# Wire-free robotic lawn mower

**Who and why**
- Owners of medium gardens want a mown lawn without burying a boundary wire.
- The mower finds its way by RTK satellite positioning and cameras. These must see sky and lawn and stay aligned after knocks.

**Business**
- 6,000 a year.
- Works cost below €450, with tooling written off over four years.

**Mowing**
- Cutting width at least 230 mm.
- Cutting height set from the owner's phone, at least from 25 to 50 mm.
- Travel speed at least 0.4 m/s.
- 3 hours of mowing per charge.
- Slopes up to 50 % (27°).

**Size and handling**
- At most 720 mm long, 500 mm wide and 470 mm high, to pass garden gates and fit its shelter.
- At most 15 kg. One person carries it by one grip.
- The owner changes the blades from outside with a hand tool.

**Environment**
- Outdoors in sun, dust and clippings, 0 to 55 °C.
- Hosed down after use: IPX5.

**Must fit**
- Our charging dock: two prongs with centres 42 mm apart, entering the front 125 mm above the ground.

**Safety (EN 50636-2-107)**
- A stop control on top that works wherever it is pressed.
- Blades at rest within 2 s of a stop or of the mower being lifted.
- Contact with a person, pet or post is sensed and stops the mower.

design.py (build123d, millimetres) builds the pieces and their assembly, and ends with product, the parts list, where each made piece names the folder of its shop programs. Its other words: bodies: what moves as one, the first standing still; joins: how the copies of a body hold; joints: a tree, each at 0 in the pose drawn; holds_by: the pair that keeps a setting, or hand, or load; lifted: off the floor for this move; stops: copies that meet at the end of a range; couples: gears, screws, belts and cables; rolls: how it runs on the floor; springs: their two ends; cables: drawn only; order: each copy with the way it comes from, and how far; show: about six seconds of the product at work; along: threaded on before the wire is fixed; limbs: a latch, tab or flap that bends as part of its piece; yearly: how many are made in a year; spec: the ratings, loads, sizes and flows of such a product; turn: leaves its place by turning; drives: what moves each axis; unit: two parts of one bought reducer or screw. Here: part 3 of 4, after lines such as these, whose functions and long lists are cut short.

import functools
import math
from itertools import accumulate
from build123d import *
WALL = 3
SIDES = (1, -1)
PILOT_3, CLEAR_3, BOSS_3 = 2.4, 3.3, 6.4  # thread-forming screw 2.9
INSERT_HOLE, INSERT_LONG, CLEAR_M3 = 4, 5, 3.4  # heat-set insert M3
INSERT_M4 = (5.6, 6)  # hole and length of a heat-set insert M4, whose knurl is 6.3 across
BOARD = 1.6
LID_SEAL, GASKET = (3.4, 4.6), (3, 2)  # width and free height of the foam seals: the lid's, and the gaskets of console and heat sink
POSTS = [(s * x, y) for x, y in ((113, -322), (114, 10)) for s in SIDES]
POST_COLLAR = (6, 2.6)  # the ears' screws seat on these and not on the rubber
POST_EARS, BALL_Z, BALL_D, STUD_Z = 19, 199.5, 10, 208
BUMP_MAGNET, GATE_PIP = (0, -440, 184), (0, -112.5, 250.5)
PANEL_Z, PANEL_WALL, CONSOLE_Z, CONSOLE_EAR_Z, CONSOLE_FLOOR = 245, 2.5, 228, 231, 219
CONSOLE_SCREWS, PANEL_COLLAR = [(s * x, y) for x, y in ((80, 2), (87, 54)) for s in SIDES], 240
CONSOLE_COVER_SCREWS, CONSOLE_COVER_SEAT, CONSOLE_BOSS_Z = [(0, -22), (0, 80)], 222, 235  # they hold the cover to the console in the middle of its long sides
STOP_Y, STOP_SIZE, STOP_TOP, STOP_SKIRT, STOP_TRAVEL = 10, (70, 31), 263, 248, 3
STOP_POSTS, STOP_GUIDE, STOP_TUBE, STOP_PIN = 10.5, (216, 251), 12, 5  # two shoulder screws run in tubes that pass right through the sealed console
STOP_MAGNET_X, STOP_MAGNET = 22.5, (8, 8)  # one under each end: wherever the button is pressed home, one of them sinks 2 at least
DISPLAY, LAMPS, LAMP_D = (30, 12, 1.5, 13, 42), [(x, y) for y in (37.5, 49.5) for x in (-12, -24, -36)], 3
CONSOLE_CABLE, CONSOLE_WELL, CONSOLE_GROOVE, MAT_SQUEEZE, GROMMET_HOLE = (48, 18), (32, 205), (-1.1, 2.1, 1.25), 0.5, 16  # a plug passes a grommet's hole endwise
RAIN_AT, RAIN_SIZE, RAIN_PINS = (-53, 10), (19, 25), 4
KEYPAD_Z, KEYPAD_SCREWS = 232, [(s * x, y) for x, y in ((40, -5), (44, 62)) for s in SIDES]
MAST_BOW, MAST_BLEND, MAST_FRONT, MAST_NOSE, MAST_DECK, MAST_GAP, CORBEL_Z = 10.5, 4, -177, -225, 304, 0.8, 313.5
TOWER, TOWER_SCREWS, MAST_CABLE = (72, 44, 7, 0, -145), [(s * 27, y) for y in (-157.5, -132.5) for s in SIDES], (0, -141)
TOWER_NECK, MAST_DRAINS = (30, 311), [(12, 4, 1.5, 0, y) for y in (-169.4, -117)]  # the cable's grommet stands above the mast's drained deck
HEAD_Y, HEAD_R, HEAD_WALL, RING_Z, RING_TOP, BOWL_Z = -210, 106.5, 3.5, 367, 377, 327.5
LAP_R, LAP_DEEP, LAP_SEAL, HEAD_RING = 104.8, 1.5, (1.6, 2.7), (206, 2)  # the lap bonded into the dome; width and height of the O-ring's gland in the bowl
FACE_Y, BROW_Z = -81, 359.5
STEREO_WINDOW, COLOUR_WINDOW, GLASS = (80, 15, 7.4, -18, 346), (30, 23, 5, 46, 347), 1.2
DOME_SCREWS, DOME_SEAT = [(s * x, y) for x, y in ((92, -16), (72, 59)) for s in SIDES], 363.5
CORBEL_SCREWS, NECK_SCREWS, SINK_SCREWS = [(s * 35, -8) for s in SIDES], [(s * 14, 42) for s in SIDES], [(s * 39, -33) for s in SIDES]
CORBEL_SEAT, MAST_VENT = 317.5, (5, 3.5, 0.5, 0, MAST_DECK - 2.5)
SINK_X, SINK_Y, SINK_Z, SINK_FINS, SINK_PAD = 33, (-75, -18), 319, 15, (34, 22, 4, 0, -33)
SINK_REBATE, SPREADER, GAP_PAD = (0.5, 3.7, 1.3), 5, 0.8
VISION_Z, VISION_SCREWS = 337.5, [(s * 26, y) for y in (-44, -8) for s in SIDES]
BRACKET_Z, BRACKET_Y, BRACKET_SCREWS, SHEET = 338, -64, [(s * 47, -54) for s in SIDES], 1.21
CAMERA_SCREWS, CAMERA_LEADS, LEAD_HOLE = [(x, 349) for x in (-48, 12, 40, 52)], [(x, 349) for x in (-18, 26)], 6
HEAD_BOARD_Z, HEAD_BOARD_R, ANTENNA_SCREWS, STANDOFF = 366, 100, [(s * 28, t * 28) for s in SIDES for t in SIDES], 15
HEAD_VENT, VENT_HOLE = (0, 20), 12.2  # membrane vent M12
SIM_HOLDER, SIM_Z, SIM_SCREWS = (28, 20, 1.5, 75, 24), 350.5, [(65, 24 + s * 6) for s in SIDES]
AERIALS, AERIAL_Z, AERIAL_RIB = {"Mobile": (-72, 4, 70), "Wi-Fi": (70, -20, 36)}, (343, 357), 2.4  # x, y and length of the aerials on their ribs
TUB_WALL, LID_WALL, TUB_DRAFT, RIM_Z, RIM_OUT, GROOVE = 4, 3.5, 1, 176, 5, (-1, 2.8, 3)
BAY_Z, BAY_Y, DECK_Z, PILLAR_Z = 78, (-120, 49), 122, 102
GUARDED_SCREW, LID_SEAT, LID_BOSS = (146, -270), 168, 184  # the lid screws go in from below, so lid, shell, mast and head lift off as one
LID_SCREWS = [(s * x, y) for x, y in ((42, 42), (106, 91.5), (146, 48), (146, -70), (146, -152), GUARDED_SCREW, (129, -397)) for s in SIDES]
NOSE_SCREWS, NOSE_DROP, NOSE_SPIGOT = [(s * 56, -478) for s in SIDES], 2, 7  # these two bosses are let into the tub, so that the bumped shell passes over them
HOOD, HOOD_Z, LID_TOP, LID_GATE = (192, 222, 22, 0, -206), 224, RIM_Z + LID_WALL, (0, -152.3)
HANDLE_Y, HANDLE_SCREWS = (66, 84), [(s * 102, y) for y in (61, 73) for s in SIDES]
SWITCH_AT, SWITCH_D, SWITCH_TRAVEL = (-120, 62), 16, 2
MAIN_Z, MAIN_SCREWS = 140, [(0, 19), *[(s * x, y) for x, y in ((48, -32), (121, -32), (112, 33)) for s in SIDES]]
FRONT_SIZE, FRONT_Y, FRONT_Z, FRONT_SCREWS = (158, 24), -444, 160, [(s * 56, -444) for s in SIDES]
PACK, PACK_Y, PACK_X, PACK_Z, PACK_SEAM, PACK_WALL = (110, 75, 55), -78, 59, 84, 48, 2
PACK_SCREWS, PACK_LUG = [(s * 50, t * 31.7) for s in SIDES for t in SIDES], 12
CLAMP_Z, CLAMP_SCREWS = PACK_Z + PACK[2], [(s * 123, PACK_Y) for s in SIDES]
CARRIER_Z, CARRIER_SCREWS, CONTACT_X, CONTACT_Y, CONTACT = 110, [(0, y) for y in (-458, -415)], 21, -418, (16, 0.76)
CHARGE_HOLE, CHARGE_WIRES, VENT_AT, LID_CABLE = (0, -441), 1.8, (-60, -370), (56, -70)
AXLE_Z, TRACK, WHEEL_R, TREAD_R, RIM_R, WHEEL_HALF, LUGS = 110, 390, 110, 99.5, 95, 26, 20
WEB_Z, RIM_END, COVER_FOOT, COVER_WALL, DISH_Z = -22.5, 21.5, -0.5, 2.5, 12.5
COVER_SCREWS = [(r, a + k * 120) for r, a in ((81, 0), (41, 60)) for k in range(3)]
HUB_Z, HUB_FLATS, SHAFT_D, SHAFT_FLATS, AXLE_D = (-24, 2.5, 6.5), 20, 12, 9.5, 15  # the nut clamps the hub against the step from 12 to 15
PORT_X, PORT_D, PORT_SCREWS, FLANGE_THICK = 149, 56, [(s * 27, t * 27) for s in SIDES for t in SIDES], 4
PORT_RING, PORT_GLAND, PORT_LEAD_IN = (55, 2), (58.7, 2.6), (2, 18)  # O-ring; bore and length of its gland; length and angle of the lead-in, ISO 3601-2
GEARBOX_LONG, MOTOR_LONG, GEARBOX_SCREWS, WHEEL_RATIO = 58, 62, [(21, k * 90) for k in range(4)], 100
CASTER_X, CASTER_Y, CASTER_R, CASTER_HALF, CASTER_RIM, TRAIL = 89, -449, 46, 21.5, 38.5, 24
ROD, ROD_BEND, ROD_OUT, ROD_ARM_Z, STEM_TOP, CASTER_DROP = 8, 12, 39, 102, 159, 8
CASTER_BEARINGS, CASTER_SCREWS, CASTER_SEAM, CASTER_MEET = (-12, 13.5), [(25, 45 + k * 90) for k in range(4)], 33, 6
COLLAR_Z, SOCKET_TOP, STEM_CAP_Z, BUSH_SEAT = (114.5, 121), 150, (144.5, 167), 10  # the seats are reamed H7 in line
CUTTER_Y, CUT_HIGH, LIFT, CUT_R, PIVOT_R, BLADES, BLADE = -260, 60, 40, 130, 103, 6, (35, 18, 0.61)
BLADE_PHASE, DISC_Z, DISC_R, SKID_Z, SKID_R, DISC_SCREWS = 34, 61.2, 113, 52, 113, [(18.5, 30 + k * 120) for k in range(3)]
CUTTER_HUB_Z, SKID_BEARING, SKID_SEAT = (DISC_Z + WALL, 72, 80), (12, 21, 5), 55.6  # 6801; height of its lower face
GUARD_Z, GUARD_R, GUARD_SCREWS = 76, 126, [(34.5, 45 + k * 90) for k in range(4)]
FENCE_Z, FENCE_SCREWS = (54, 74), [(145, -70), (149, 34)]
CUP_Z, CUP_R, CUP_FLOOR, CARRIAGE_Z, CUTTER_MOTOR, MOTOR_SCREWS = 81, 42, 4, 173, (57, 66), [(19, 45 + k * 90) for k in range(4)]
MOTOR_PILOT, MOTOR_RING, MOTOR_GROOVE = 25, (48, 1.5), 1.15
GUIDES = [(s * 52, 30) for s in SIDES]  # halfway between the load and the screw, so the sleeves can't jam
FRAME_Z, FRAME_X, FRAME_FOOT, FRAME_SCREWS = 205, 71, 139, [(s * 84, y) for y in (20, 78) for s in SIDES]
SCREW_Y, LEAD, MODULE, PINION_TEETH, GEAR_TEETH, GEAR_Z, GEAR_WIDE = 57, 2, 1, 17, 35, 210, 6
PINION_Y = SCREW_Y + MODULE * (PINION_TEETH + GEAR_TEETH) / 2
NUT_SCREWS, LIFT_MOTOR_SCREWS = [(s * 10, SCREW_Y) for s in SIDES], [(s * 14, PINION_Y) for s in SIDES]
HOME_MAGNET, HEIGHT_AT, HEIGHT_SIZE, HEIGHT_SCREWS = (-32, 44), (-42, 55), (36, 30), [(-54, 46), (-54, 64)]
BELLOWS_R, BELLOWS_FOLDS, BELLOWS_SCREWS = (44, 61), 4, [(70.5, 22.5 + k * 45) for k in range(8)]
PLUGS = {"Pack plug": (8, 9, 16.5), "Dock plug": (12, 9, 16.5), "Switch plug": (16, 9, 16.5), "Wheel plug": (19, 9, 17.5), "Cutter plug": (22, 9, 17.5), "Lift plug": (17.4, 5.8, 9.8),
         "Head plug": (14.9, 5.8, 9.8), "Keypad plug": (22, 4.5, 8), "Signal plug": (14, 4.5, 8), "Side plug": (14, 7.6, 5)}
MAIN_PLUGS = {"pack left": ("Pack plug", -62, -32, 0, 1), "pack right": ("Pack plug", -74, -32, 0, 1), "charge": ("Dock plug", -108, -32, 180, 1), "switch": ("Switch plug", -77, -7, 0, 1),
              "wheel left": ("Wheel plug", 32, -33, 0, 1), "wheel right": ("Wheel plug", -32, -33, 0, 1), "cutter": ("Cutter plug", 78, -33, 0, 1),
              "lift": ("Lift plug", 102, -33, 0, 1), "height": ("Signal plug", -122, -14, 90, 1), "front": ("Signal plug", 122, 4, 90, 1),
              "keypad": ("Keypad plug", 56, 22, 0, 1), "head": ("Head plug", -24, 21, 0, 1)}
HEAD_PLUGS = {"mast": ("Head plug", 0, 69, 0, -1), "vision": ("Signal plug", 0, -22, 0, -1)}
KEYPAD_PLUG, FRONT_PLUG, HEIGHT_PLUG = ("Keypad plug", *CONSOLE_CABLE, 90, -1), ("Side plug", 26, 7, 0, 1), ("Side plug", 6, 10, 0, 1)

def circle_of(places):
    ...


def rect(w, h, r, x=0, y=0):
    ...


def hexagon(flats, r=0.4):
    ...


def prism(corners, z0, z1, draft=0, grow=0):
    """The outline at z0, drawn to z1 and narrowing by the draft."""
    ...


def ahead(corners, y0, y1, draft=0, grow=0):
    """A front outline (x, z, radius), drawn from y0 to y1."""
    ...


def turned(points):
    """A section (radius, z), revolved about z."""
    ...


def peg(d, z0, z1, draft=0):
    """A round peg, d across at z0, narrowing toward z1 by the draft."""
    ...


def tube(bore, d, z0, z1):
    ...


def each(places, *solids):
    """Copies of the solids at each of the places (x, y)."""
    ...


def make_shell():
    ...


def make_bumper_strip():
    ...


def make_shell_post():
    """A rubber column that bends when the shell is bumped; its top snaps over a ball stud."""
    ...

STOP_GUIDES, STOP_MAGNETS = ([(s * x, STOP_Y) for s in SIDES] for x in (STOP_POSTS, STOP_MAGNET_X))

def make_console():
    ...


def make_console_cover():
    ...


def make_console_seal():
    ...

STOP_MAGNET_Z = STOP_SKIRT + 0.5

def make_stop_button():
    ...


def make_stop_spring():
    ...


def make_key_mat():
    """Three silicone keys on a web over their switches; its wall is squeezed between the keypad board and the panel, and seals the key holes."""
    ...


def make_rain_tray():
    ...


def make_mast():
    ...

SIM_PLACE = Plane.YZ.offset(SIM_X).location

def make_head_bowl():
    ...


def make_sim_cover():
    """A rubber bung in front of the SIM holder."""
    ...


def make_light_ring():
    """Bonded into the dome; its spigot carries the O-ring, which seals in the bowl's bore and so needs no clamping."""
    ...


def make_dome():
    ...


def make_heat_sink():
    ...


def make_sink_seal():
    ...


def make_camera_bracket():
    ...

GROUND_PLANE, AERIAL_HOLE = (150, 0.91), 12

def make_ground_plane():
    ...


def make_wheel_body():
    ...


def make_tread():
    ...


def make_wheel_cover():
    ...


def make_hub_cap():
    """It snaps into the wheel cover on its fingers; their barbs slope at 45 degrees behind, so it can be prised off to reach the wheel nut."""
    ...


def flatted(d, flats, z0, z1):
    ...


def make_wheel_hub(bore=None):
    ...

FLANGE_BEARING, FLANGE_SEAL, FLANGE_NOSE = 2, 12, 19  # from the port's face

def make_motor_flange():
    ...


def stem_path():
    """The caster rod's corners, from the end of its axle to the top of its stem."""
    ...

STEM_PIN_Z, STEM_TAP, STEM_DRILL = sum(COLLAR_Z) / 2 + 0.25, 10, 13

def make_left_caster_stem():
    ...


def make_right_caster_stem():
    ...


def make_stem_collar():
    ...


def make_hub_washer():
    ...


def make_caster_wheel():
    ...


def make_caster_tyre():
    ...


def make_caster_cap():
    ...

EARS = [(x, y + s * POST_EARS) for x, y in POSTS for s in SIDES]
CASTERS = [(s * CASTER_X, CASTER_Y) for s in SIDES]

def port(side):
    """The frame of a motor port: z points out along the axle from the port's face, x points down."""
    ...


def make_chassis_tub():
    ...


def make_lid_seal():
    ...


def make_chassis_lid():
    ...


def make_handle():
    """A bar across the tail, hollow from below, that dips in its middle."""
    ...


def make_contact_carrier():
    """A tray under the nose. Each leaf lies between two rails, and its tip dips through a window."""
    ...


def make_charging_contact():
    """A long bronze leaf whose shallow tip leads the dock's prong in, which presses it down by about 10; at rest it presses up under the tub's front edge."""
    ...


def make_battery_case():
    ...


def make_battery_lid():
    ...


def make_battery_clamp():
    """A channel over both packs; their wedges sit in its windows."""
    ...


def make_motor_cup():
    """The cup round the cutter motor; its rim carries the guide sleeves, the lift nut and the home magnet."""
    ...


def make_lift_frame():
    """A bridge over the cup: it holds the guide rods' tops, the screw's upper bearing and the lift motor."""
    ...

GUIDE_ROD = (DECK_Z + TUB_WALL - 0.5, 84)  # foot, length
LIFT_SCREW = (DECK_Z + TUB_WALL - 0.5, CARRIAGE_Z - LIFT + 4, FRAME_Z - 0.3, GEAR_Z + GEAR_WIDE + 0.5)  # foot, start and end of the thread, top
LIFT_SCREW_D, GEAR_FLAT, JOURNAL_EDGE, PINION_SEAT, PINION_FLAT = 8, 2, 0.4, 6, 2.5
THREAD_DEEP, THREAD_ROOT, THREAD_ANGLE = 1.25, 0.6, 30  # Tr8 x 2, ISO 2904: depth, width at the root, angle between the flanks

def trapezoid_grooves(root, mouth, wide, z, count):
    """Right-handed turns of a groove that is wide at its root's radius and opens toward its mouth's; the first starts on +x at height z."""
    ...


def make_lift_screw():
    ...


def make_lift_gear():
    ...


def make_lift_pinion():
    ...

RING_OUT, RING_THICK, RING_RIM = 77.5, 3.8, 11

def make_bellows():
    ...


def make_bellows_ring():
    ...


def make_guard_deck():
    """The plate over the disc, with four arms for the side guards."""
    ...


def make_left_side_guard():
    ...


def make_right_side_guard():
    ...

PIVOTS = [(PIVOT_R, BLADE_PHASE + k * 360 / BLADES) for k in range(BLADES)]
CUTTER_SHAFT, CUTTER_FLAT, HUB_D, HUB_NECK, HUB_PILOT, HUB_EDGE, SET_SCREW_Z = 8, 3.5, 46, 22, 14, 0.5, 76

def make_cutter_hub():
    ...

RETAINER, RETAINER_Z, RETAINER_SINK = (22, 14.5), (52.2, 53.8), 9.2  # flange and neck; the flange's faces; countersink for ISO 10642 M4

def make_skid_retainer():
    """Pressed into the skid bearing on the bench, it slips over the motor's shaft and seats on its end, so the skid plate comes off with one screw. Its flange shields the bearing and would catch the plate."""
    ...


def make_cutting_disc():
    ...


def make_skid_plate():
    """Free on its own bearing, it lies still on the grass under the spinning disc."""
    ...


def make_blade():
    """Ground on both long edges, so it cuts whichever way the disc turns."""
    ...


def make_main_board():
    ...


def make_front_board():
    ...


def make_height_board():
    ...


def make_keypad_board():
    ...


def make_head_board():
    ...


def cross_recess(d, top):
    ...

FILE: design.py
@functools.cache
def tapping_screw(d, long):
    with BuildPart() as screw:
        add(turned([(0, -long), (0.1 * d, -long), (d / 2, 0.8 * d - long), (d / 2, 0), (0.95 * d, 0), (0.95 * d, 0.48 * d), (0.62 * d, 0.83 * d), (0, 0.83 * d)]))
        add(cross_recess(d, 0.83 * d), mode=Mode.SUBTRACT)
    return screw.part


@functools.cache
def socket_screw(d, long, button=False):
    head = [(0.95 * d, 0), (0.95 * d, 0.09 * d), (0.78 * d, 0.33 * d), (0.42 * d, 0.55 * d)] if button else [((1.5 * d + 1) / 2, 0), ((1.5 * d + 1) / 2, 0.9 * d), (0.8 * d, d)]
    with BuildPart() as screw:
        add(turned([(0, -long), (0.39 * d, -long), (d / 2, 0.12 * d - long), (d / 2, 0), *head, (0, head[-1][1])]))
        add(prism(hexagon((d + 1) / 2 if button else (d + 2) / 2, 0), 0.45 * head[-1][1], d), mode=Mode.SUBTRACT)
    return screw.part


def countersunk_screw(d, long):
    with BuildPart() as screw:
        add(turned([(0, -long), (0.4 * d, -long), (d / 2, 0.1 * d - long), (d / 2, -0.62 * d), (1.12 * d, 0), (0, 0)]))
        add(prism(hexagon((d + 1) / 2, 0), -0.44 * d, 0), mode=Mode.SUBTRACT)
    return screw.part


STOP_SHOULDER, STOP_THREAD = STOP_GUIDE[1] - STOP_GUIDE[0], 6


def make_stop_screw():
    end = -STOP_SHOULDER - STOP_THREAD
    with BuildPart() as screw:
        add(turned([(0, 4), (4.1, 4), (4.5, 3.6), (4.5, 0), (STOP_PIN / 2, 0), (STOP_PIN / 2, -STOP_SHOULDER), (2, -STOP_SHOULDER), (2, end + 0.4), (1.6, end), (0, end)]))
        add(prism(hexagon(2.5, 0), 1.5, 4), mode=Mode.SUBTRACT)
    return screw.part


def make_light_pipe():
    with BuildPart() as pipe:
        add([peg(LAMP_D, -10, 0), peg(LAMP_D + 1, 0, 0.5, 30)])
    return pipe.part


def make_display_window():
    with BuildPart() as glass:
        add(prism(rect(*DISPLAY), PANEL_Z - GLASS, PANEL_Z))
    return glass.part


DISPLAY_PINS = (DISPLAY[3] + 17.5, DISPLAY[4])


def make_display():
    """The glass on its carrier, which stands on a four-pin header and a foam pad."""
    x, y = DISPLAY[3:]
    with BuildPart() as display:
        add([prism(rect(38, 12, 0.5, x, y), 5, 6.2), prism(rect(30, 11.5, 0.3, x, y), 6.2, 7.8), prism(rect(2.5, 10.2, 0.2, *DISPLAY_PINS), 0, 5), prism(rect(6, 10, 0.5, x - 14, y), 0, 5)])
    return display.part


SWITCH_THREAD = 14


def make_main_switch():
    r = SWITCH_D / 2
    with BuildPart() as body:
        add(turned([(6.1, -2), (r + 0.4, -2), (r + 1, -1), (r + 1, 0), (r, 0), (r, SWITCH_THREAD), (7, SWITCH_THREAD), (7, 30), (0, 30), (0, 4 + SWITCH_TRAVEL), (6.8, 4 + SWITCH_TRAVEL), (6.8, 2), (6.1, 2)]))
    return body.part


def make_switch_button():
    with BuildPart() as button:
        add(turned([(0, -4), (5.5, -4), (6, -3.5), (6, 2), (6.6, 2), (6.6, 4), (0, 4)]))
    return button.part


def aerial(name):
    """A flexible aerial, stuck on the inner face of its rib."""
    (x, y, long), (low, high), inward = AERIALS[name], AERIAL_Z, -math.copysign(1, AERIALS[name][0])
    face = [x + inward * (AERIAL_RIB / 2 - (z - BOWL_Z) * math.tan(math.radians(0.6))) for z in AERIAL_Z]
    with BuildPart() as strip:
        add(ahead([(face[0], low, 0), (face[0] + inward * 0.6, low, 0), (face[1] + inward * 0.6, high, 0), (face[1], high, 0)], y - long / 2, y + long / 2))
    return strip.part


def make_sim_holder():
    wide, long, _, x, y = SIM_HOLDER
    with BuildPart() as holder:
        add([prism(rect(*SIM_HOLDER), 0, BOARD), prism(rect(14, 14, 0.5, x + wide / 2 - 7, y), BOARD, BOARD + 1.5)])
        add(each(SIM_SCREWS, peg(3.2, 0, BOARD)), mode=Mode.SUBTRACT)
    return holder.part


def lock_nut(d, flats, hexagon_high, high):
    with BuildPart() as nut:
        add([prism(hexagon(flats), 0, hexagon_high), turned([(0, hexagon_high), (0.47 * flats, hexagon_high), (0.4 * flats, high), (0, high)])])
        add(peg(d, 0, high), mode=Mode.SUBTRACT)
    return nut.part


def ring(bore, d, high):
    with BuildPart() as part:
        add(tube(bore, d, 0, high))
    return part.part


def pin(d, long, edge=0.3):
    with BuildPart() as part:
        add(turned([(0, 0), (d / 2 - edge, 0), (d / 2, edge), (d / 2, long - edge), (d / 2 - edge, long), (0, long)]))
    return part.part


def o_ring(bore, cord):
    with BuildPart() as part:
        Torus((bore + cord) / 2, cord / 2)
    return part.part


def make_set_screw():
    with BuildPart() as screw:
        add(turned([(0, -6), (1.55, -6), (2, -5.5), (2, 0), (0, 0)]))
        add(prism(hexagon(2, 0), -2.3, 0), mode=Mode.SUBTRACT)
    return screw.part


def make_insert(d=3, hole=INSERT_HOLE, long=INSERT_LONG):
    with BuildPart() as insert:
        add(tube(d, hole, -long, 0))
    return insert.part


def make_standoff():
    with BuildPart() as standoff:
        add([prism(hexagon(5.5), 0, STANDOFF), peg(3, STANDOFF, STANDOFF + 6)])
        add(peg(3, 0, 8), mode=Mode.SUBTRACT)
    return standoff.part


def make_stem_bush():
    with BuildPart() as bush:
        add(turned([(4.03, -1), (7.5, -1), (7.5, 0), (BUSH_SEAT / 2 + 0.02, 0), (BUSH_SEAT / 2 + 0.02, 8.2), (4.6, 9), (4.03, 9)]))
    return bush.part


def make_shaft_seal():
    with BuildPart() as seal:
        add(turned([(12, 0), (12, 7), (7.9, 7), (AXLE_D / 2, 2), (8.8, 1), (9.2, 5.4), (10.7, 5.4), (10.7, 0)]))
    return seal.part


def grommet(hole, panel, bore, bores=((0, 0),)):
    with BuildPart() as part:
        add(turned([(0, -2), (hole / 2 + 1, -2), (hole / 2 + 2, 0), (hole / 2, 0), (hole / 2, panel), (hole / 2 + 0.7, panel), (hole / 2 - 0.3, panel + 2), (0, panel + 2)]))
        add(each(bores, peg(bore, -2, panel + 2)), mode=Mode.SUBTRACT)
    return part.part


def make_stem_cap():
    low, high = STEM_CAP_Z
    with BuildPart() as cap:
        add(turned([(7.8, low), (9, low), (9, high), (7.8, high + 1.2), (0, high + 1.2), (0, high), (7.8, high)]))
    return cap.part


def make_rain_pin():
    with BuildPart() as contact:
        add([peg(1.5, 0, 2), peg(3, 2, 12)])
    return contact.part


def make_gap_pad():
    with BuildPart() as pad:
        add(prism(rect(*SINK_PAD), 0, GAP_PAD, grow=-1))
    return pad.part


VENT_THREAD = 10


def make_vent():
    with BuildPart() as vent:
        add(turned([(0, -5), (7.5, -5), (8.5, -4), (8.5, 0), (6, 0), (6, VENT_THREAD), (4, VENT_THREAD), (4, -3), (0, -3)]))
    return vent.part


def panel_nut(d, flats, high):
    with BuildPart() as nut:
        add(prism(hexagon(flats), 0, high))
        add(peg(d, 0, high), mode=Mode.SUBTRACT)
    return nut.part


def make_ball_stud():
    drop = STUD_Z - BALL_Z
    with BuildPart() as stud:
        add([turned([(0, -drop), (3, -drop), (3, 0), (2, 0), (2, 9), (1.3, 10), (0, 10)]), prism(hexagon(10), -2.5, 0)])
        with Locations((0, 0, -drop)):
            Sphere(BALL_D / 2)
    return stud.part


def make_blade_screw():
    shoulder = DISC_Z - CUT_HIGH
    with BuildPart() as screw:
        add(turned([(0, 2.5), (3.8, 2.5), (5, 1.2), (5, 0), (2.5, 0), (2.5, -shoulder), (2, -shoulder), (2, -7.5), (1.6, -8), (0, -8)]))
        add(prism(hexagon(3, 0), 0.6, 2.5), mode=Mode.SUBTRACT)
    return screw.part


HUB_FROM_PORT = TRACK / 2 - PORT_X
SHAFT_END = (HUB_FROM_PORT + HUB_Z[0], HUB_FROM_PORT + HUB_Z[2] - 1, HUB_FROM_PORT + 20)  # shoulder, end of the flats, end of the M8 thread


def make_gearbox_housing():
    with BuildPart() as housing:
        add(turned([(2.7, -GEARBOX_LONG), (21, -GEARBOX_LONG), (21, -9), (25, -9), (25, 0), (13.95, 0), (13.95, FLANGE_BEARING), (11.5, FLANGE_BEARING), (11.5, 0), (8.55, 0), (8.55, -10), (17, -10), (17, 4 - GEARBOX_LONG), (2.7, 4 - GEARBOX_LONG)]))
        add(each(circle_of(GEARBOX_SCREWS), peg(4, -8, 0)), mode=Mode.SUBTRACT)
    return housing.part


def make_gearbox_output():
    shoulder, flats, end = SHAFT_END
    with BuildPart() as shaft:
        add(turned([(0, 4.5 - GEARBOX_LONG), (16.5, 4.5 - GEARBOX_LONG), (16.5, -10.1), (8.5, -10.1), (8.5, FLANGE_BEARING), (AXLE_D / 2, FLANGE_BEARING), (AXLE_D / 2, shoulder - 0.3), (AXLE_D / 2 - 0.2, shoulder), (4, shoulder), (4, end - 0.8), (3.2, end), (0, end)]))
        add(flatted(SHAFT_D, SHAFT_FLATS, shoulder, flats))
    return shaft.part


def motor_case(d, z0, z1, rotor, shaft):
    """A motor's can with its stator, round the rotor's room; the shaft leaves at z1."""
    way = math.copysign(1, z1 - z0)
    return turned([(0, z0), (d / 2 - 1.5, z0), (d / 2, z0 + 1.5 * way), (d / 2, z1), (shaft / 2 + 0.03, z1), (shaft / 2 + 0.03, z1 - 8 * way), (rotor / 2 + 0.5, z1 - 8 * way),
                   (rotor / 2 + 0.5, z0 + 12 * way), (shaft / 2 + 0.03, z0 + 12 * way), (shaft / 2 + 0.03, z0 + 5 * way), (0, z0 + 5 * way)])


def motor_rotor(z0, z1, rotor, shaft, tip):
    way = math.copysign(1, z1 - z0)
    return turned([(0, z0 + 5.1 * way), (shaft / 2, z0 + 5.1 * way), (shaft / 2, z0 + 12.1 * way), (rotor / 2, z0 + 12.1 * way), (rotor / 2, z1 - 8.1 * way), (shaft / 2, z1 - 8.1 * way),
                   (shaft / 2, tip - 0.5 * way), (shaft / 2 - 0.5, tip), (0, tip)])


WHEEL_MOTOR_Z, CUTTER_MOTOR_Z = (-GEARBOX_LONG - MOTOR_LONG, -GEARBOX_LONG), (CUP_Z + CUP_FLOOR + CUTTER_MOTOR[1], CUP_Z + CUP_FLOOR)
WHEEL_BRAKE, CUTTER_BRAKE = (30, 18), (40, 22)  # diameter and length of the spring-applied brakes behind the motors


def make_wheel_motor_stator():
    with BuildPart() as stator:
        back, (d, long) = WHEEL_MOTOR_Z[0], WHEEL_BRAKE
        add([motor_case(42, *WHEEL_MOTOR_Z, 22, 5), peg(d, back - long, back)])
        add(peg(5.06, back - long + 4, back + 6), mode=Mode.SUBTRACT)  # the shaft runs on into the brake
    return stator.part


def make_wheel_motor_rotor():
    with BuildPart() as rotor:
        add([motor_rotor(*WHEEL_MOTOR_Z, 22, 5, 4.3 - GEARBOX_LONG), peg(5, WHEEL_MOTOR_Z[0] - WHEEL_BRAKE[1] + 4.1, WHEEL_MOTOR_Z[0] + 6)])
    return rotor.part


def make_cutter_motor_stator():
    face = CUTTER_MOTOR_Z[1]
    with BuildPart() as stator:
        back, (d, long) = CUTTER_MOTOR_Z[0], CUTTER_BRAKE
        add([motor_case(CUTTER_MOTOR[0], *CUTTER_MOTOR_Z, 28, CUTTER_SHAFT), peg(d, back, back + long), tube(CUTTER_SHAFT + 0.06, MOTOR_PILOT, CUP_Z + 0.5, face)])
        add(peg(CUTTER_SHAFT + 0.06, back - 6, back + long - 4), mode=Mode.SUBTRACT)  # the shaft runs on into the brake
        add(each(circle_of(MOTOR_SCREWS), peg(4, face, face + 7.5)), mode=Mode.SUBTRACT)
    return stator.part


def make_cutter_motor_rotor():
    with BuildPart() as rotor:
        add([motor_rotor(*CUTTER_MOTOR_Z, 28, CUTTER_SHAFT, SKID_SEAT), peg(CUTTER_SHAFT, CUTTER_MOTOR_Z[0] - 6, CUTTER_MOTOR_Z[0] + CUTTER_BRAKE[1] - 4.1)])
        add([prism(rect(4, 10, 0, CUTTER_FLAT + 2, 0), SKID_SEAT, CUTTER_HUB_Z[2] - 1), peg(4, SKID_SEAT, SKID_SEAT + 10)], mode=Mode.SUBTRACT)
    return rotor.part


LIFT_MOTOR_LONG = 62


def make_lift_motor():
    with BuildPart() as motor:
        add([peg(22, -LIFT_MOTOR_LONG, 0), prism(rect(36, 22, 9), -4, 0), peg(10, 0, 2)])
        add([peg(PINION_SEAT + 0.06, -10, 2), peg(14, -14, -10), *each([(x, 0) for x, _ in LIFT_MOTOR_SCREWS], peg(3, -4, 0))], mode=Mode.SUBTRACT)
    return motor.part


def make_lift_motor_shaft():
    with BuildPart() as shaft:
        add([peg(PINION_SEAT, -11, GEAR_Z + GEAR_WIDE - FRAME_Z), peg(13.6, -13.9, -10.1)])
        add(prism(rect(4, 10, 0, PINION_FLAT + 2, 0), GEAR_Z - FRAME_Z, 20), mode=Mode.SUBTRACT)
    return shaft.part


NUT_Z = CARRIAGE_Z + WALL + 9


def make_lift_nut():
    r = LIFT_SCREW_D / 2
    with BuildPart() as nut:
        add([prism(rect(28, 13, 5), 0, 3), peg(12, -11, 0)])
        add([peg(LIFT_SCREW_D - LEAD, -11, 3), *each([(x, 0) for x, _ in NUT_SCREWS], peg(CLEAR_3, 0, 3))], mode=Mode.SUBTRACT)
        for groove in trapezoid_grooves(r + 0.25, r - THREAD_DEEP, THREAD_ROOT + 0.15, (LIFT_SCREW[1] - NUT_Z) % LEAD - 7 * LEAD - LEAD / 4, 10):
            add(groove, mode=Mode.SUBTRACT)
    return nut.part


def make_cell_block():
    """Eight 18650 cells in two holders, with the protection board on top."""
    with BuildPart() as block:
        add([ahead(rect(86, 42, 3, 0, 21), s * 33.8, s * 29) for s in SIDES])
        chamfer([edge for face in block.faces().filter_by(Axis.Y).sort_by(Axis.Y)[::3] for edge in face.edges()], 0.8)
        add([Plane.XZ.location * Pos(x, z) * peg(18.4, -30, 30) for x in (-30, -10, 10, 30) for z in (11, 31)])
        add([prism(rect(70, 62, 2), 42, 43.6), *each([(-25, 0), (25, 0)], prism(rect(12, 30, 1), 43.6, PACK[2] - 4 - PACK_WALL))])
    return block.part


def plug(kind):
    long, deep, high = PLUGS[kind]
    with BuildPart() as part:
        add([prism(rect(long, deep, 0.4), 0, 0.7 * high), prism(rect(long - 1.2, deep - 1.2, 0.3), 0, high), prism(rect(long / 3, 1.6, 0, 0, deep / 2), 0.4 * high, 0.9 * high)])
    return part.part


def pane(window):
    with BuildPart() as glass:
        add(ahead(rect(*window), FACE_Y + 0.3, FACE_Y + 0.3 + GLASS))
    return glass.part


def camera(x, wide, high, z, lenses, screws):
    with BuildPart() as module:
        add(ahead(rect(wide, high, 2, x, z), BRACKET_Y - 9, BRACKET_Y))
        add([Plane.XZ.location * Pos(at, z) * peg(10, -BRACKET_Y, 13.4 - BRACKET_Y) for at in lenses])
        add([Plane.XZ.location * Pos(*at) * peg(3, -BRACKET_Y, 6.5 - BRACKET_Y) for at in screws], mode=Mode.SUBTRACT)
    return module.part


def make_vision_module():
    with BuildPart() as module:
        add([prism(rect(60, 44, 2, 0, -26), 0, BOARD), prism(rect(*SINK_PAD), -SPREADER, 0), prism(rect(40, 32, 1, 0, -26), BOARD, 6)])
        add(each(VISION_SCREWS, peg(3.2, 0, BOARD)), mode=Mode.SUBTRACT)
    return module.part


def make_antenna():
    with BuildPart() as antenna:
        add(turned([(0, 0), (45, 0), (45, 9), (38, 9), (38, 17), (27, 17), (27, 24.4), (0, 24.4)]))
        add(each(ANTENNA_SCREWS, peg(3, 0, 7)), mode=Mode.SUBTRACT)
    return antenna.part


def make_ring_terminal():
    with BuildPart() as terminal:
        add([peg(6, 0, 0.6), prism(rect(6, 3, 0, 4.5, 0), 0, 0.6), Plane((5, 0, 1.5), z_dir=(1, 0, 0)).location * peg(3, 0, 5)])
        add(peg(3.2, 0, 0.6), mode=Mode.SUBTRACT)
    return terminal.part


# ---------------------------------------------------------------- places

UNDER = Rot(180, 0, 0)
HEAD, CUTTER = Pos(0, HEAD_Y), Pos(0, CUTTER_Y)
PORTS = [port(s) for s in SIDES]
WHEELS = [p * Pos(0, 0, HUB_FROM_PORT) for p in PORTS]
STEMS = [Pos(*at) for at in CASTERS]
ROLLERS = [Plane((x, y + TRAIL, CASTER_R), x_dir=(0, 0, -1), z_dir=(x, 0, 0)).location for x, y in CASTERS]
STEM_PINS = [Plane((x, y, STEM_PIN_Z), z_dir=(math.copysign(ROD_OUT, x), TRAIL, 0)).location for x, y in CASTERS]
PACKS = [Pos(PACK_X, PACK_Y, PACK_Z), Pos(-PACK_X, PACK_Y, PACK_Z) * Rot(0, 0, 180)]
CONTACTS = [(s * CONTACT_X, CONTACT_Y) for s in SIDES]
MAIN, FRONT, KEYPAD = Pos(0, 0, MAIN_Z), Pos(0, FRONT_Y, FRONT_Z), Pos(0, 0, KEYPAD_Z)
HEIGHT, HEAD_BOARD = CUTTER * Pos(*HEIGHT_AT, FRAME_Z + WALL + 3), HEAD * Pos(0, 0, HEAD_BOARD_Z)
SOCKETS = {**{name: (MAIN, "Main board-1", at) for name, at in MAIN_PLUGS.items()}, **{name: (HEAD_BOARD, "Head board-1", at) for name, at in HEAD_PLUGS.items()},
           "console": (KEYPAD, "Keypad board-1", KEYPAD_PLUG), "nose": (FRONT, "Front sensor board-1", FRONT_PLUG), "home": (HEIGHT, "Height sensor board-1", HEIGHT_PLUG)}
ANTENNA_Z = HEAD_BOARD_Z + BOARD + STANDOFF + GROUND_PLANE[1]
TERMINAL_Z = CARRIER_Z + WALL + CONTACT[1]


def socket(name):
    board, _, (_, x, y, turn, side) = SOCKETS[name]
    return board * Pos(x, y, BOARD * (side > 0)) * Rot(0, 0, turn) * (UNDER if side < 0 else Location())


def sockets(kind):
    return [name for name, (_, _, at) in SOCKETS.items() if at[0] == kind]


def placed(piece, frames=(Location(),), at=((0, 0),), z=0, turn=Location()):
    """Copies of the piece in each of the frames, at each of the places, at height z."""
    return [frame * Pos(x, y, z) * turn * piece for frame in frames for x, y in at]


def plugs(kind):
    return placed(plug(kind), map(socket, sockets(kind)))


if __name__ == "__main__":
    medium, large = tapping_screw(2.9, 9.5), tapping_screw(3.9, 13)
    bush, insert = make_stem_bush(), make_insert(4, *INSERT_M4)
    assembly = Compound(children=[
        make_chassis_tub(),  # Chassis tub-1
        Pos(0, 0, RIM_Z - (GROOVE[2] + LID_SEAL[1]) / 2) * make_lid_seal(),  # Lid seal-1
        make_chassis_lid(),  # Chassis lid-1
        *placed(tapping_screw(3.9, 16), at=LID_SCREWS, z=LID_SEAT, turn=UNDER),  # Lid screw
        *placed(tapping_screw(3.9, 16), at=NOSE_SCREWS, z=LID_SEAT - NOSE_DROP, turn=UNDER),  # Lid screw
        *placed(make_vent(), [Pos(*VENT_AT, DECK_Z), HEAD * Pos(*HEAD_VENT, BOWL_Z)]),  # Vent
        *placed(panel_nut(12, 17, 5), [Pos(*VENT_AT, DECK_Z + TUB_WALL), HEAD * Pos(*HEAD_VENT, BOWL_Z + HEAD_WALL)]),  # Vent nut
        Pos(*SWITCH_AT, PILLAR_Z) * make_main_switch(),  # Main switch-1
        Pos(*SWITCH_AT, PILLAR_Z) * make_switch_button(),  # Main switch button-1
        Pos(*SWITCH_AT, PILLAR_Z + TUB_WALL) * Rot(0, 0, 30) * panel_nut(SWITCH_D, 19, 3),  # Switch nut-1
        Pos(*CHARGE_HOLE, DECK_Z) * grommet(10, TUB_WALL, 1.8, [(s * CHARGE_WIRES, 0) for s in SIDES]),  # Floor grommet-1
        Pos(*LID_CABLE, RIM_Z) * grommet(GROMMET_HOLE, LID_WALL, 4),  # Cable grommet-1
        Pos(*MAST_CABLE, TOWER_NECK[1] - LID_WALL) * grommet(GROMMET_HOLE, LID_WALL, 4),  # Cable grommet-2
        Pos(*MAST_CABLE, BOWL_Z) * grommet(GROMMET_HOLE, HEAD_WALL, 4),  # Cable grommet-3
        make_handle(),  # Handle-1
        *placed(large, at=HANDLE_SCREWS, z=PILLAR_Z - WALL, turn=UNDER),  # Handle screw
        make_contact_carrier(),  # Contact carrier-1
        *placed(tapping_screw(3.9, 22), at=CARRIER_SCREWS, z=CARRIER_Z, turn=UNDER),  # Carrier screw
        *placed(make_charging_contact(), at=CONTACTS, z=CARRIER_Z + WALL, turn=Rot(0, 0, 180)),  # Charging contact
        *[Pos(x, y, TERMINAL_Z) * Rot(0, 0, 180 * (x > 0)) * make_ring_terminal() for x, y in CONTACTS],  # Ring terminal
        *placed(make_insert(), at=CONTACTS, z=CARRIER_Z + WALL),  # Contact insert
        *placed(socket_screw(3, 6, True), at=CONTACTS, z=TERMINAL_Z + 0.6),  # Contact screw
        *placed(make_battery_case(), PACKS),  # Battery case
        *placed(make_cell_block(), PACKS, z=PACK_WALL),  # Battery cells
        *placed(make_battery_lid(), PACKS, z=PACK_SEAM),  # Battery lid

        *placed(tapping_screw(2.9, 13), PACKS, PACK_SCREWS, PACK_SEAM + 3),  # Pack screw
        Pos(0, PACK_Y, CLAMP_Z) * make_battery_clamp(),  # Battery clamp-1
        *placed(tapping_screw(2.9, 13), at=CLAMP_SCREWS, z=CLAMP_Z + WALL),  # Clamp screw
        MAIN * make_main_board(),  # Main board-1
        *placed(medium, at=MAIN_SCREWS, z=MAIN_Z + BOARD),  # Board screw
        FRONT * make_front_board(),  # Front sensor board-1
        *placed(medium, at=FRONT_SCREWS, z=FRONT_Z + BOARD),  # Board screw
        *plugs("Pack plug"),  # Pack plug
        *plugs("Dock plug"),  # Dock plug
        *plugs("Switch plug"),  # Switch plug
        *plugs("Wheel plug"),  # Wheel plug
        *plugs("Cutter plug"),  # Cutter plug
        *plugs("Lift plug"),  # Lift plug
        *plugs("Head plug"),  # Head plug
        *plugs("Keypad plug"),  # Keypad plug
        *plugs("Signal plug"),  # Signal plug
        *plugs("Side plug"),  # Side plug

        *placed(make_motor_flange(), PORTS),  # Motor flange
        *placed(large, PORTS, PORT_SCREWS, FLANGE_THICK),  # Flange screw
        *placed(o_ring(*PORT_RING), PORTS, z=-PORT_LEAD_IN[0] - PORT_GLAND[1] / 2),  # Port O-ring
        *placed(ring(19.4, 28, 7), PORTS, z=FLANGE_BEARING),  # Axle bearing outer ring
        *placed(ring(AXLE_D, 19.2, 7), PORTS, z=FLANGE_BEARING),  # Axle bearing inner ring
        *placed(make_shaft_seal(), PORTS, z=FLANGE_SEAL),  # Shaft seal
        *placed(make_gearbox_housing(), PORTS),  # Gearbox housing
        *placed(make_gearbox_output(), PORTS),  # Gearbox output
        *placed(make_wheel_motor_stator(), PORTS),  # Wheel motor stator
        *placed(make_wheel_motor_rotor(), PORTS),  # Wheel motor rotor
        *placed(ring(4.1, 7, 1), PORTS, circle_of(GEARBOX_SCREWS), FLANGE_THICK),  # Screw seal
        *placed(socket_screw(4, 12), PORTS, circle_of(GEARBOX_SCREWS), FLANGE_THICK + 1),  # Gearbox screw with thread lock
        *placed(make_wheel_hub(), WHEELS),  # Wheel hub
        *placed(make_wheel_body(), WHEELS),  # Wheel body
        *placed(make_tread(), WHEELS),  # Tread
        *placed(make_wheel_cover(), WHEELS),  # Wheel cover
        *placed(tapping_screw(3.9, 32), WHEELS, circle_of(COVER_SCREWS), WEB_Z, UNDER),  # Cover screw
        *placed(ring(8.4, 24, 2), WHEELS, z=HUB_Z[2]),  # Wheel washer
        *placed(lock_nut(8, 13, 6.8, 9.2), WHEELS, z=HUB_Z[2] + 2),  # Wheel nut
        *placed(make_hub_cap(), WHEELS),  # Hub cap

        *placed(bush, STEMS, z=DECK_Z),  # Stem bush
        *placed(bush, STEMS, z=SOCKET_TOP, turn=UNDER),  # Stem bush
        STEMS[0] * make_left_caster_stem(),  # Left caster stem-1
        STEMS[1] * make_right_caster_stem(),  # Right caster stem-1
        *[Pos(x, y, COLLAR_Z[0]) * Rot(0, 0, math.degrees(math.atan2(TRAIL, math.copysign(ROD_OUT, x)))) * make_stem_collar() for x, y in CASTERS],  # Stem collar
        *placed(ring(1.5, 2.5, 14), STEM_PINS, z=-7),  # Collar pin
        *placed(ring(4.3, 12, 1), STEMS, z=STEM_TOP),  # Stem washer
        *placed(ring(4.2, 12, 3), STEMS, z=STEM_TOP + 1),  # Stem magnet
        *placed(socket_screw(4, 12, True), STEMS, z=STEM_TOP + 4),  # Stem screw with thread lock
        *placed(make_stem_cap(), STEMS),  # Stem cap
        *placed(make_hub_washer(), ROLLERS, z=CASTER_BEARINGS[1] + 7),  # Hub washer
        *placed(make_caster_wheel(), ROLLERS),  # Caster wheel
        *placed(make_caster_tyre(), ROLLERS),  # Caster tyre
        *[frame * Pos(0, 0, z) * ring(12.7, 22, 7) for frame in ROLLERS for z in CASTER_BEARINGS],  # Caster bearing outer ring
        *[frame * Pos(0, 0, z) * ring(ROD, 12.5, 7) for frame in ROLLERS for z in CASTER_BEARINGS],  # Caster bearing inner ring
        *placed(ring(8.2, 12, CASTER_BEARINGS[1] - CASTER_BEARINGS[0] - 7), ROLLERS, z=CASTER_BEARINGS[0] + 7),  # Bearing spacer
        *placed(ring(4.3, 12, 1), ROLLERS, z=CASTER_BEARINGS[0] - 1),  # Axle washer
        *placed(socket_screw(4, 8, True), ROLLERS, z=CASTER_BEARINGS[0] - 1, turn=UNDER),  # Axle screw with thread lock
        *placed(make_caster_cap(), ROLLERS),  # Caster cap
        *placed(medium, ROLLERS, circle_of(CASTER_SCREWS), CASTER_MEET - 2, UNDER),  # Caster cap screw

        *placed(pin(ROD, GUIDE_ROD[1], 0.6), [CUTTER], GUIDES, GUIDE_ROD[0]),  # Guide rod
        CUTTER * make_lift_frame(),  # Lift frame-1
        *placed(large, [CUTTER], FRAME_SCREWS, FRAME_FOOT + WALL),  # Frame screw
        CUTTER * Pos(0, SCREW_Y) * Rot(0, 0, 90) * make_lift_screw(),  # Lift screw-1
        CUTTER * Pos(0, SCREW_Y, GEAR_Z) * Rot(0, 0, 90) * make_lift_gear(),  # Lift gear-1
        CUTTER * Pos(0, PINION_Y, GEAR_Z) * Rot(0, 0, 90) * make_lift_pinion(),  # Lift pinion-1
        CUTTER * Pos(0, PINION_Y, FRAME_Z) * make_lift_motor(),  # Lift motor-1
        CUTTER * Pos(0, PINION_Y, FRAME_Z) * Rot(0, 0, 90) * make_lift_motor_shaft(),  # Lift motor shaft-1
        *placed(socket_screw(3, 6, True), [CUTTER], LIFT_MOTOR_SCREWS, FRAME_Z + WALL),  # Lift motor screw with thread lock
        HEIGHT * make_height_board(),  # Height sensor board-1
        *placed(medium, [CUTTER], HEIGHT_SCREWS, FRAME_Z + WALL + 3 + BOARD),  # Height board screw
        CUTTER * make_motor_cup(),  # Motor cup-1
        CUTTER * Pos(0, SCREW_Y, NUT_Z) * make_lift_nut(),  # Lift nut-1
        *placed(tapping_screw(2.9, 13), [CUTTER], NUT_SCREWS, NUT_Z + 3),  # Nut screw
        CUTTER * Pos(*HOME_MAGNET, FRAME_Z - 5) * pin(6, 3, 0.15),  # Home magnet-1
        CUTTER * Pos(0, 0, CUP_Z + CUP_FLOOR - MOTOR_GROOVE / 2) * o_ring(*MOTOR_RING),  # Motor O-ring-1
        CUTTER * make_cutter_motor_stator(),  # Cutter motor stator-1
        CUTTER * make_cutter_motor_rotor(),  # Cutter motor rotor-1
        *placed(socket_screw(4, 10), [CUTTER], circle_of(MOTOR_SCREWS), CUP_Z, UNDER),  # Cutter motor screw with thread lock
        CUTTER * make_bellows(),  # Bellows-1
        CUTTER * Pos(0, 0, DECK_Z) * make_bellows_ring(),  # Bellows ring-1
        *placed(medium, [CUTTER], circle_of(BELLOWS_SCREWS), DECK_Z - RING_THICK, UNDER),  # Bellows screw
        CUTTER * make_guard_deck(),  # Guard deck-1
        *placed(tapping_screw(3.9, 16), [CUTTER], circle_of(GUARD_SCREWS), GUARD_Z, UNDER),  # Deck screw
        CUTTER * make_left_side_guard(),  # Left side guard-1
        CUTTER * make_right_side_guard(),  # Right side guard-1
        *placed(large, [CUTTER], [(s * x, y) for s in SIDES for x, y in FENCE_SCREWS], FENCE_Z[0], UNDER),  # Guard screw
        CUTTER * make_cutter_hub(),  # Cutter hub-1
        CUTTER * Plane((CUTTER_FLAT + 6, 0, SET_SCREW_Z), z_dir=(1, 0, 0)).location * make_set_screw(),  # Hub set screw with thread lock-1
        CUTTER * make_cutting_disc(),  # Cutting disc-1
        CUTTER * make_skid_plate(),  # Skid plate-1
        CUTTER * Pos(0, 0, SKID_SEAT) * ring(15.1, *SKID_BEARING[1:]),  # Skid bearing outer ring-1
        CUTTER * Pos(0, 0, SKID_SEAT) * ring(SKID_BEARING[0], 14.9, SKID_BEARING[2]),  # Skid bearing inner ring-1
        CUTTER * make_skid_retainer(),  # Skid retainer-1
        CUTTER * Pos(0, 0, RETAINER_Z[0] + 0.1) * UNDER * countersunk_screw(4, 10),  # Spindle screw with thread lock-1
        *placed(ring(4.3, 9, 0.8), [CUTTER], circle_of(DISC_SCREWS), DISC_Z - 0.8),  # Disc washer
        *placed(socket_screw(4, 10, True), [CUTTER], circle_of(DISC_SCREWS), DISC_Z - 0.8, UNDER),  # Disc screw with thread lock
        *placed(make_blade(), [CUTTER * Rot(0, 0, a) for _, a in PIVOTS], [(PIVOT_R, 0)], CUT_HIGH),  # Blade
        *placed(make_blade_screw(), [CUTTER], circle_of(PIVOTS), CUT_HIGH, UNDER),  # Blade screw
        *placed(insert, [CUTTER], circle_of(PIVOTS), DISC_Z, UNDER),  # Blade insert

        *placed(make_shell_post(), at=POSTS, z=LID_TOP),  # Shell post
        *placed(ring(4.3, 12, 1), at=EARS, z=LID_TOP + POST_COLLAR[1]),  # Post washer
        *placed(large, at=EARS, z=LID_TOP + POST_COLLAR[1] + 1),  # Post screw
        make_shell(),  # Shell-1
        make_bumper_strip(),  # Bumper strip-1
        *placed(make_ball_stud(), at=POSTS, z=STUD_Z),  # Ball stud
        Pos(*BUMP_MAGNET) * pin(10, 3, 0.15),  # Bumper magnet-1
        make_console(),  # Console-1
        make_console_cover(),  # Console cover-1
        Pos(0, 0, CONSOLE_Z - (CONSOLE_GROOVE[2] + GASKET[1]) / 2) * make_console_seal(),  # Console seal-1
        Pos(*CONSOLE_CABLE, CONSOLE_WELL[1]) * grommet(GROMMET_HOLE, 2, 4),  # Console grommet-1
        *placed(grommet(GROMMET_HOLE, 2, STOP_TUBE - 0.7), at=STOP_GUIDES, z=CONSOLE_FLOOR),  # Tube grommet
        *placed(tapping_screw(2.9, 16), at=CONSOLE_SCREWS, z=CONSOLE_Z - PANEL_WALL, turn=UNDER),  # Console screw
        *placed(tapping_screw(2.9, 13), at=CONSOLE_COVER_SCREWS, z=CONSOLE_COVER_SEAT, turn=UNDER),  # Console cover screw
        make_key_mat(),  # Key mat-1
        make_display_window(),  # Display window-1
        Pos(0, 0, KEYPAD_Z + BOARD) * make_display(),  # Display-1
        *placed(make_light_pipe(), at=LAMPS, z=PANEL_Z),  # Light pipe
        KEYPAD * make_keypad_board(),  # Keypad board-1
        *placed(medium, at=KEYPAD_SCREWS, z=KEYPAD_Z, turn=UNDER),  # Keypad screw
        Pos(*RAIN_AT) * make_rain_tray(),  # Rain sensor tray-1
        *placed(make_rain_pin(), [Pos(*RAIN_AT)], [(s * RAIN_PINS, 0) for s in SIDES], KEYPAD_Z + BOARD),  # Rain sensor pin
        Pos(0, STOP_Y) * make_stop_button(),  # Stop button-1
        *placed(make_stop_spring(), at=STOP_GUIDES, z=PANEL_Z),  # Stop spring
        *placed(insert, at=STOP_GUIDES, z=STOP_GUIDE[1], turn=UNDER),  # Stop insert
        *placed(make_stop_screw(), at=STOP_GUIDES, z=STOP_GUIDE[0], turn=UNDER),  # Stop screw with thread lock
        *placed(pin(*STOP_MAGNET, 0.15), at=STOP_MAGNETS, z=STOP_MAGNET_Z),  # Stop magnet

        make_mast(),  # Mast-1
        *placed(tapping_screw(3.9, 16), at=TOWER_SCREWS, z=MAST_DECK + WALL),  # Mast screw
        HEAD * make_head_bowl(),  # Head bowl-1
        *placed(make_insert(), [HEAD], CORBEL_SCREWS + SINK_SCREWS, BOWL_Z, UNDER),  # Bowl insert
        *placed(socket_screw(3, 16), [HEAD], CORBEL_SCREWS, CORBEL_SEAT, UNDER),  # Corbel screw
        *placed(tapping_screw(3.9, 16), [HEAD], NECK_SCREWS, BOWL_Z + HEAD_WALL),  # Neck screw
        HEAD * make_heat_sink(),  # Heat sink-1
        HEAD * Pos(0, 0, BOWL_Z + (SINK_REBATE[2] - GASKET[1]) / 2) * make_sink_seal(),  # Sink seal-1
        HEAD * Pos(0, 0, VISION_Z - SPREADER - GAP_PAD) * make_gap_pad(),  # Thermal pad-1
        *placed(socket_screw(3, 8), [HEAD], SINK_SCREWS, BOWL_Z - 2.5, UNDER),  # Sink screw
        HEAD * pane(STEREO_WINDOW),  # Stereo window-1
        HEAD * pane(COLOUR_WINDOW),  # Colour window-1
        HEAD * SIM_PLACE * make_sim_cover(),  # SIM cover-1
        HEAD * Pos(0, 0, SIM_Z) * make_sim_holder(),  # SIM holder-1
        *placed(medium, [HEAD], SIM_SCREWS, SIM_Z + BOARD),  # SIM holder screw
        HEAD * aerial("Mobile"),  # Mobile aerial-1
        HEAD * aerial("Wi-Fi"),  # Wi-Fi aerial-1
        HEAD * make_camera_bracket(),  # Camera bracket-1
        HEAD * Plane((CAMERA_LEADS[1][0], BRACKET_Y + SHEET, CAMERA_LEADS[1][1]), z_dir=(0, -1, 0)).location * grommet(LEAD_HOLE, SHEET, 3),  # Camera grommet-1
        HEAD * camera(STEREO_WINDOW[3], 76, 15, STEREO_WINDOW[4], (-48, 12), CAMERA_SCREWS[:2]),  # Stereo camera-1
        HEAD * camera(COLOUR_WINDOW[3], 20, 18, COLOUR_WINDOW[4], (COLOUR_WINDOW[3],), CAMERA_SCREWS[2:]),  # Colour camera-1
        *[HEAD * Plane((x, BRACKET_Y + SHEET, z), z_dir=(0, 1, 0)).location * socket_screw(3, 6, True) for x, z in CAMERA_SCREWS],  # Camera screw
        *placed(medium, [HEAD], BRACKET_SCREWS, BRACKET_Z + SHEET),  # Bracket screw
        HEAD * Pos(0, 0, VISION_Z) * make_vision_module(),  # Vision module-1
        *placed(medium, [HEAD], VISION_SCREWS, VISION_Z + BOARD),  # Vision screw
        HEAD_BOARD * make_head_board(),  # Head board-1
        *placed(make_standoff(), [HEAD_BOARD], ANTENNA_SCREWS, BOARD),  # Standoff
        *placed(socket_screw(3, 6, True), [HEAD_BOARD], ANTENNA_SCREWS, 0, UNDER),  # Standoff screw
        HEAD * Pos(0, 0, ANTENNA_Z - GROUND_PLANE[1]) * make_ground_plane(),  # Ground plane-1
        HEAD * Pos(0, 0, ANTENNA_Z) * make_antenna(),  # RTK antenna-1
        HEAD * make_light_ring(),  # Light ring-1
        HEAD * Pos(0, 0, RING_Z - LAP_SEAL[1] / 2) * o_ring(*HEAD_RING),  # Head O-ring-1
        HEAD * make_dome(),  # Dome-1
        *placed(make_insert(), [HEAD], DOME_SCREWS, HEAD_BOARD_Z + BOARD, UNDER),  # Dome insert
        *placed(ring(3.1, 6.4, 1), [HEAD], DOME_SCREWS, DOME_SEAT - 1),  # Dome screw seal
        *placed(socket_screw(3, 10), [HEAD], DOME_SCREWS, DOME_SEAT - 1, UNDER),  # Dome screw
    ])


# ---------------------------------------------------------------- product

WHITE, GREY, DARK, BLACK = "#e4e5e7 plastic", "#74767c plastic", "#3a3b3e plastic", "#1f2022 plastic"
UP, DOWN = [0, 0, 1], [0, 0, -1]
HANDS = [(1, "left", 1), (2, "right", -1)]
WHEEL_DRIVE = f"brushless gear motor 42 mm, 24 V 35 W, Hall encoder, planetary gearbox {WHEEL_RATIO}:1, 5 N m, spring-applied brake 0.1 N m, 12 V 3 W"
CUTTER_DRIVE = "brushless motor 57 mm, 24 V 90 W, 3000 rpm, 0.3 N m, Hall encoder, sealed ball bearings, sealed shaft, spring-applied brake 0.4 N m, 12 V 6 W"
LIFT_DRIVE = "planetary gear motor 22 mm, 12 V 4 W, 185 rpm, 0.2 N m, encoder, suppressed"
MAIN_SWITCH = "latching push-button switch 16 mm, one pole, 36 V 10 A, IP67, with sealing ring and leads"
CASTER_BEARING = "sealed ball bearing 608-2RS, 8 x 22 x 7"
LIFT_TURN = 360 * LIFT / LEAD * GEAR_TEETH / PINION_TEETH


def copies(name, *numbers):
    """Copies 1 to n of a piece, or first to last."""
    return [f"{name}-{k}" for k in range(numbers[0] if len(numbers) > 1 else 1, numbers[-1] + 1)]


def share(name, count, k):
    """The copies that belong to the kth of two sides."""
    return copies(name, (k - 1) * count + 1, k * count)


def ones(names, k=1):
    return [f"{name}-{k}" for name in names.split(", ")]


def made(name, material, finish, **more):
    return {name: {"folder": name.lower().replace(" ", "_"), "material": material, "finish": finish, **more}}


def bought(names, what, **more):
    return {name: {"bought": what, **more} for name in names.split(", ")}


def stainless(names, what, **more):
    return bought(names, what, finish="stainless steel", material="stainless steel 304", **more)


def thread(d, pitch, start, end, male=False):
    return {"male": male, "d": d, "pitch": pitch, "from": list(start), "to": list(end)}


def tapped(d, pitch, places, z0, z1):
    return [thread(d, pitch, (x, y, z0), (x, y, z1)) for x, y in places]


def stem_threads(hand):
    x, y, z = stem_path()[0]
    return [thread(4, 0.7, (hand * x, y, z), (hand * (x + STEM_TAP), y, z)), thread(4, 0.7, (0, 0, STEM_TOP), (0, 0, STEM_TOP - STEM_TAP))]


def plug_copy(name):
    kind = SOCKETS[name][2][0]
    return f"{kind}-{sockets(kind).index(name) + 1}"


def put(names, way=None, travel=30, **more):
    return {"put": [names] if isinstance(names, str) else names, **({"from": list(way), "travel": travel} if way else {}), **more}


def group(name, steps, way, travel):
    return [{"group": name, "steps": steps}, put("@" + name, way, travel)]


def board_steps(board):
    return [put(board), *(put(plug_copy(name), [0, 0, at[4]], 20) for name, (_, on, at) in SOCKETS.items() if on == board)]


def drive_steps(k, hand, s):
    """The shaft is drawn into its bearing by its M8 thread, against a sleeve on the inner ring; only then the greased seal goes over it, on a fitting cone. The O-ring is greased too."""
    out, back = [s, 0, 0], [-s, 0, 0]
    return [*group(f"{hand} drive", [put(f"Motor flange-{k}"), put(ones("Axle bearing outer ring, Axle bearing inner ring", k), back), put(f"Port O-ring-{k}", back),
                                     put(ones("Gearbox housing, Gearbox output, Wheel motor stator, Wheel motor rotor", k), back, 90), put(share("Screw seal", 4, k), out), put(share("Gearbox screw with thread lock", 4, k), out),
                                     put(f"Shaft seal-{k}", out, 60)], out, 160),
            put(share("Flange screw", 4, k), out)]


def wheel_steps(k, hand, s):
    out, back = [s, 0, 0], [-s, 0, 0]
    return [*group(f"{hand} wheel", [put(f"Wheel body-{k}"), put(f"Tread-{k}", in_place="poured"),
                                     put(f"Wheel hub-{k}", back, 40), put(f"Wheel cover-{k}", out, 40), put(share("Cover screw", 6, k), back, 40)], out, 70),
            put(f"Wheel washer-{k}", out), put(f"Wheel nut-{k}", out), put(f"Hub cap-{k}", out)]


def caster_steps(k, hand, s):
    out, back = [s, 0, 0], [-s, 0, 0]
    bearing = lambda n: ones("Caster bearing outer ring, Caster bearing inner ring", n)
    roller = [put(f"Caster wheel-{k}"), put(f"Caster tyre-{k}", in_place="poured"), put(bearing(2 * k), out), put(f"Bearing spacer-{k}", back, 40), put(bearing(2 * k - 1), back)]
    return [*group(f"{hand} caster", [put(f"{hand.title()} caster stem-1"), put(f"Stem collar-{k}", UP, 55), put(f"Collar pin-{k}", list(Vector(-s * ROD_OUT, -TRAIL).normalized()), 20), put(f"Hub washer-{k}", back, 50),
                                      *group(f"{hand} roller", roller, back, 50), put(f"Axle washer-{k}", back), put(f"Axle screw with thread lock-{k}", back), put(f"Caster cap-{k}", back), put(share("Caster cap screw", 4, k), back)], DOWN, 110),
            put(f"Stem washer-{k}", UP), put(f"Stem magnet-{k}", UP), put(f"Stem screw with thread lock-{k}", UP), put(f"Stem cap-{k}", UP, 40)]


def pack_steps(k):
    return group(f"pack {k}", [put(f"Battery case-{k}"), put(f"Battery cells-{k}", UP, 60), put(f"Battery lid-{k}", UP), put(share("Pack screw", 4, k), UP)], UP, 110)


def mouth(name, out=0):
    """Where the wires leave a plug, or a point that far out from there."""
    kind = SOCKETS[name][2][0]
    _, deep, high = PLUGS[kind]
    return tuple((socket(name) * (Pos(0, deep / 2 + out, high / 2) if kind == "Side plug" else Pos(0, 0, high + out))).position)


def cable(d, colour, start, end, *points):
    """A cable through points (x, y, z), each with its body or its heading if it needs one, that leaves along start and arrives along end."""
    given = lambda p, kind, usual: next((v for v in p[3:] if isinstance(v, kind)), usual)
    at = [Vector(*p[:3]) for p in points]
    ways = [Vector(*start), *((b - a).normalized() + (c - b).normalized() for a, b, c in zip(at, at[1:], at[2:])), Vector(*end)]
    return {"d": d, "finish": f"{colour} rubber", "through": [[given(p, str, "frame"), [round(v, 1) for v in p[:3]], [round(v, 3) for v in Vector(given(p, list, way)).normalized()]] for p, way in zip(points, ways)]}


def down_to(name, x=0):
    """The last bend of a cable that comes from the nose and drops into a plug."""
    px, py, pz = mouth(name)
    return (px + x, py - 30, pz + 14), (px, py - 13, pz + 13.5), (px, py, pz)


def charge_lead(s, colour):
    x, hole = s * CHARGE_WIRES, CHARGE_HOLE[1]
    return cable(2, colour, (-s, 0, 0), DOWN, (s * (CONTACT_X - 10), CONTACT_Y, TERMINAL_Z + 1.5), (s * 4.5, CONTACT_Y - 7, 115), (x, hole + 6.5, 114.6, [0, -1, 0]), (x, hole, 121, UP), (x, hole, 130, UP), (x - 10, -424, 146),
                 (x - 90, -385, 150), (x - 116, -300, 152), (x - 116, -170, 156), (x - 108, -100, 167), *[(px + x, y, z) for px, y, z in down_to("charge")])


def cutting(turns):
    """The disc has made so many turns, and the skid plate has stayed still."""
    return {"cutter spindle": -360 * turns, "skid plate": 360 * turns}


product = {
    "name": "Wire-free robotic lawn mower with RTK and camera head",
    "yearly": 6000,
    "pieces": {
        **made("Chassis tub", "PP-GF30", DARK), **made("Chassis lid", "PP-GF30", DARK), **made("Lid seal", "foam", "black rubber"), **made("Handle", "PP-GF30", DARK),
        **made("Contact carrier", "ASA", WHITE), **made("Charging contact", "phosphor bronze", "nickel", flexible=True),
        **made("Battery case", "PC-ABS V0", BLACK), **made("Battery lid", "PC-ABS V0", BLACK), **made("Battery clamp", "PP-GF30", DARK),
        **{name: piece for board in ("Main board", "Front sensor board", "Height sensor board", "Keypad board", "Head board") for name, piece in made(board, "FR4", "green plastic").items()},
        **made("Motor flange", "PBT-GF30", BLACK), **made("Wheel hub", "aluminium A380", "aluminium"), **made("Wheel body", "PP-GF30", BLACK), **made("Tread", "TPE", DARK),
        **made("Wheel cover", "ASA", WHITE), **made("Hub cap", "ASA", "#4c4d51 plastic"),
        **made("Left caster stem", "stainless steel 304", "stainless steel", threads=stem_threads(1)), **made("Right caster stem", "stainless steel 304", "stainless steel", threads=stem_threads(-1)),
        **made("Stem collar", "stainless steel 303", "stainless steel"), **made("Hub washer", "stainless steel 303", "stainless steel"),

        **made("Caster wheel", "PP-GF30", DARK), **made("Caster tyre", "TPE", DARK), **made("Caster cap", "PP-GF30", DARK),
        **made("Lift frame", "PA6-GF30", BLACK), **made("Lift gear", "acetal (POM)", "#f1efe6 plastic"), **made("Lift pinion", "acetal (POM)", "#f1efe6 plastic"),
        **made("Lift screw", "stainless steel 303", "stainless steel"),
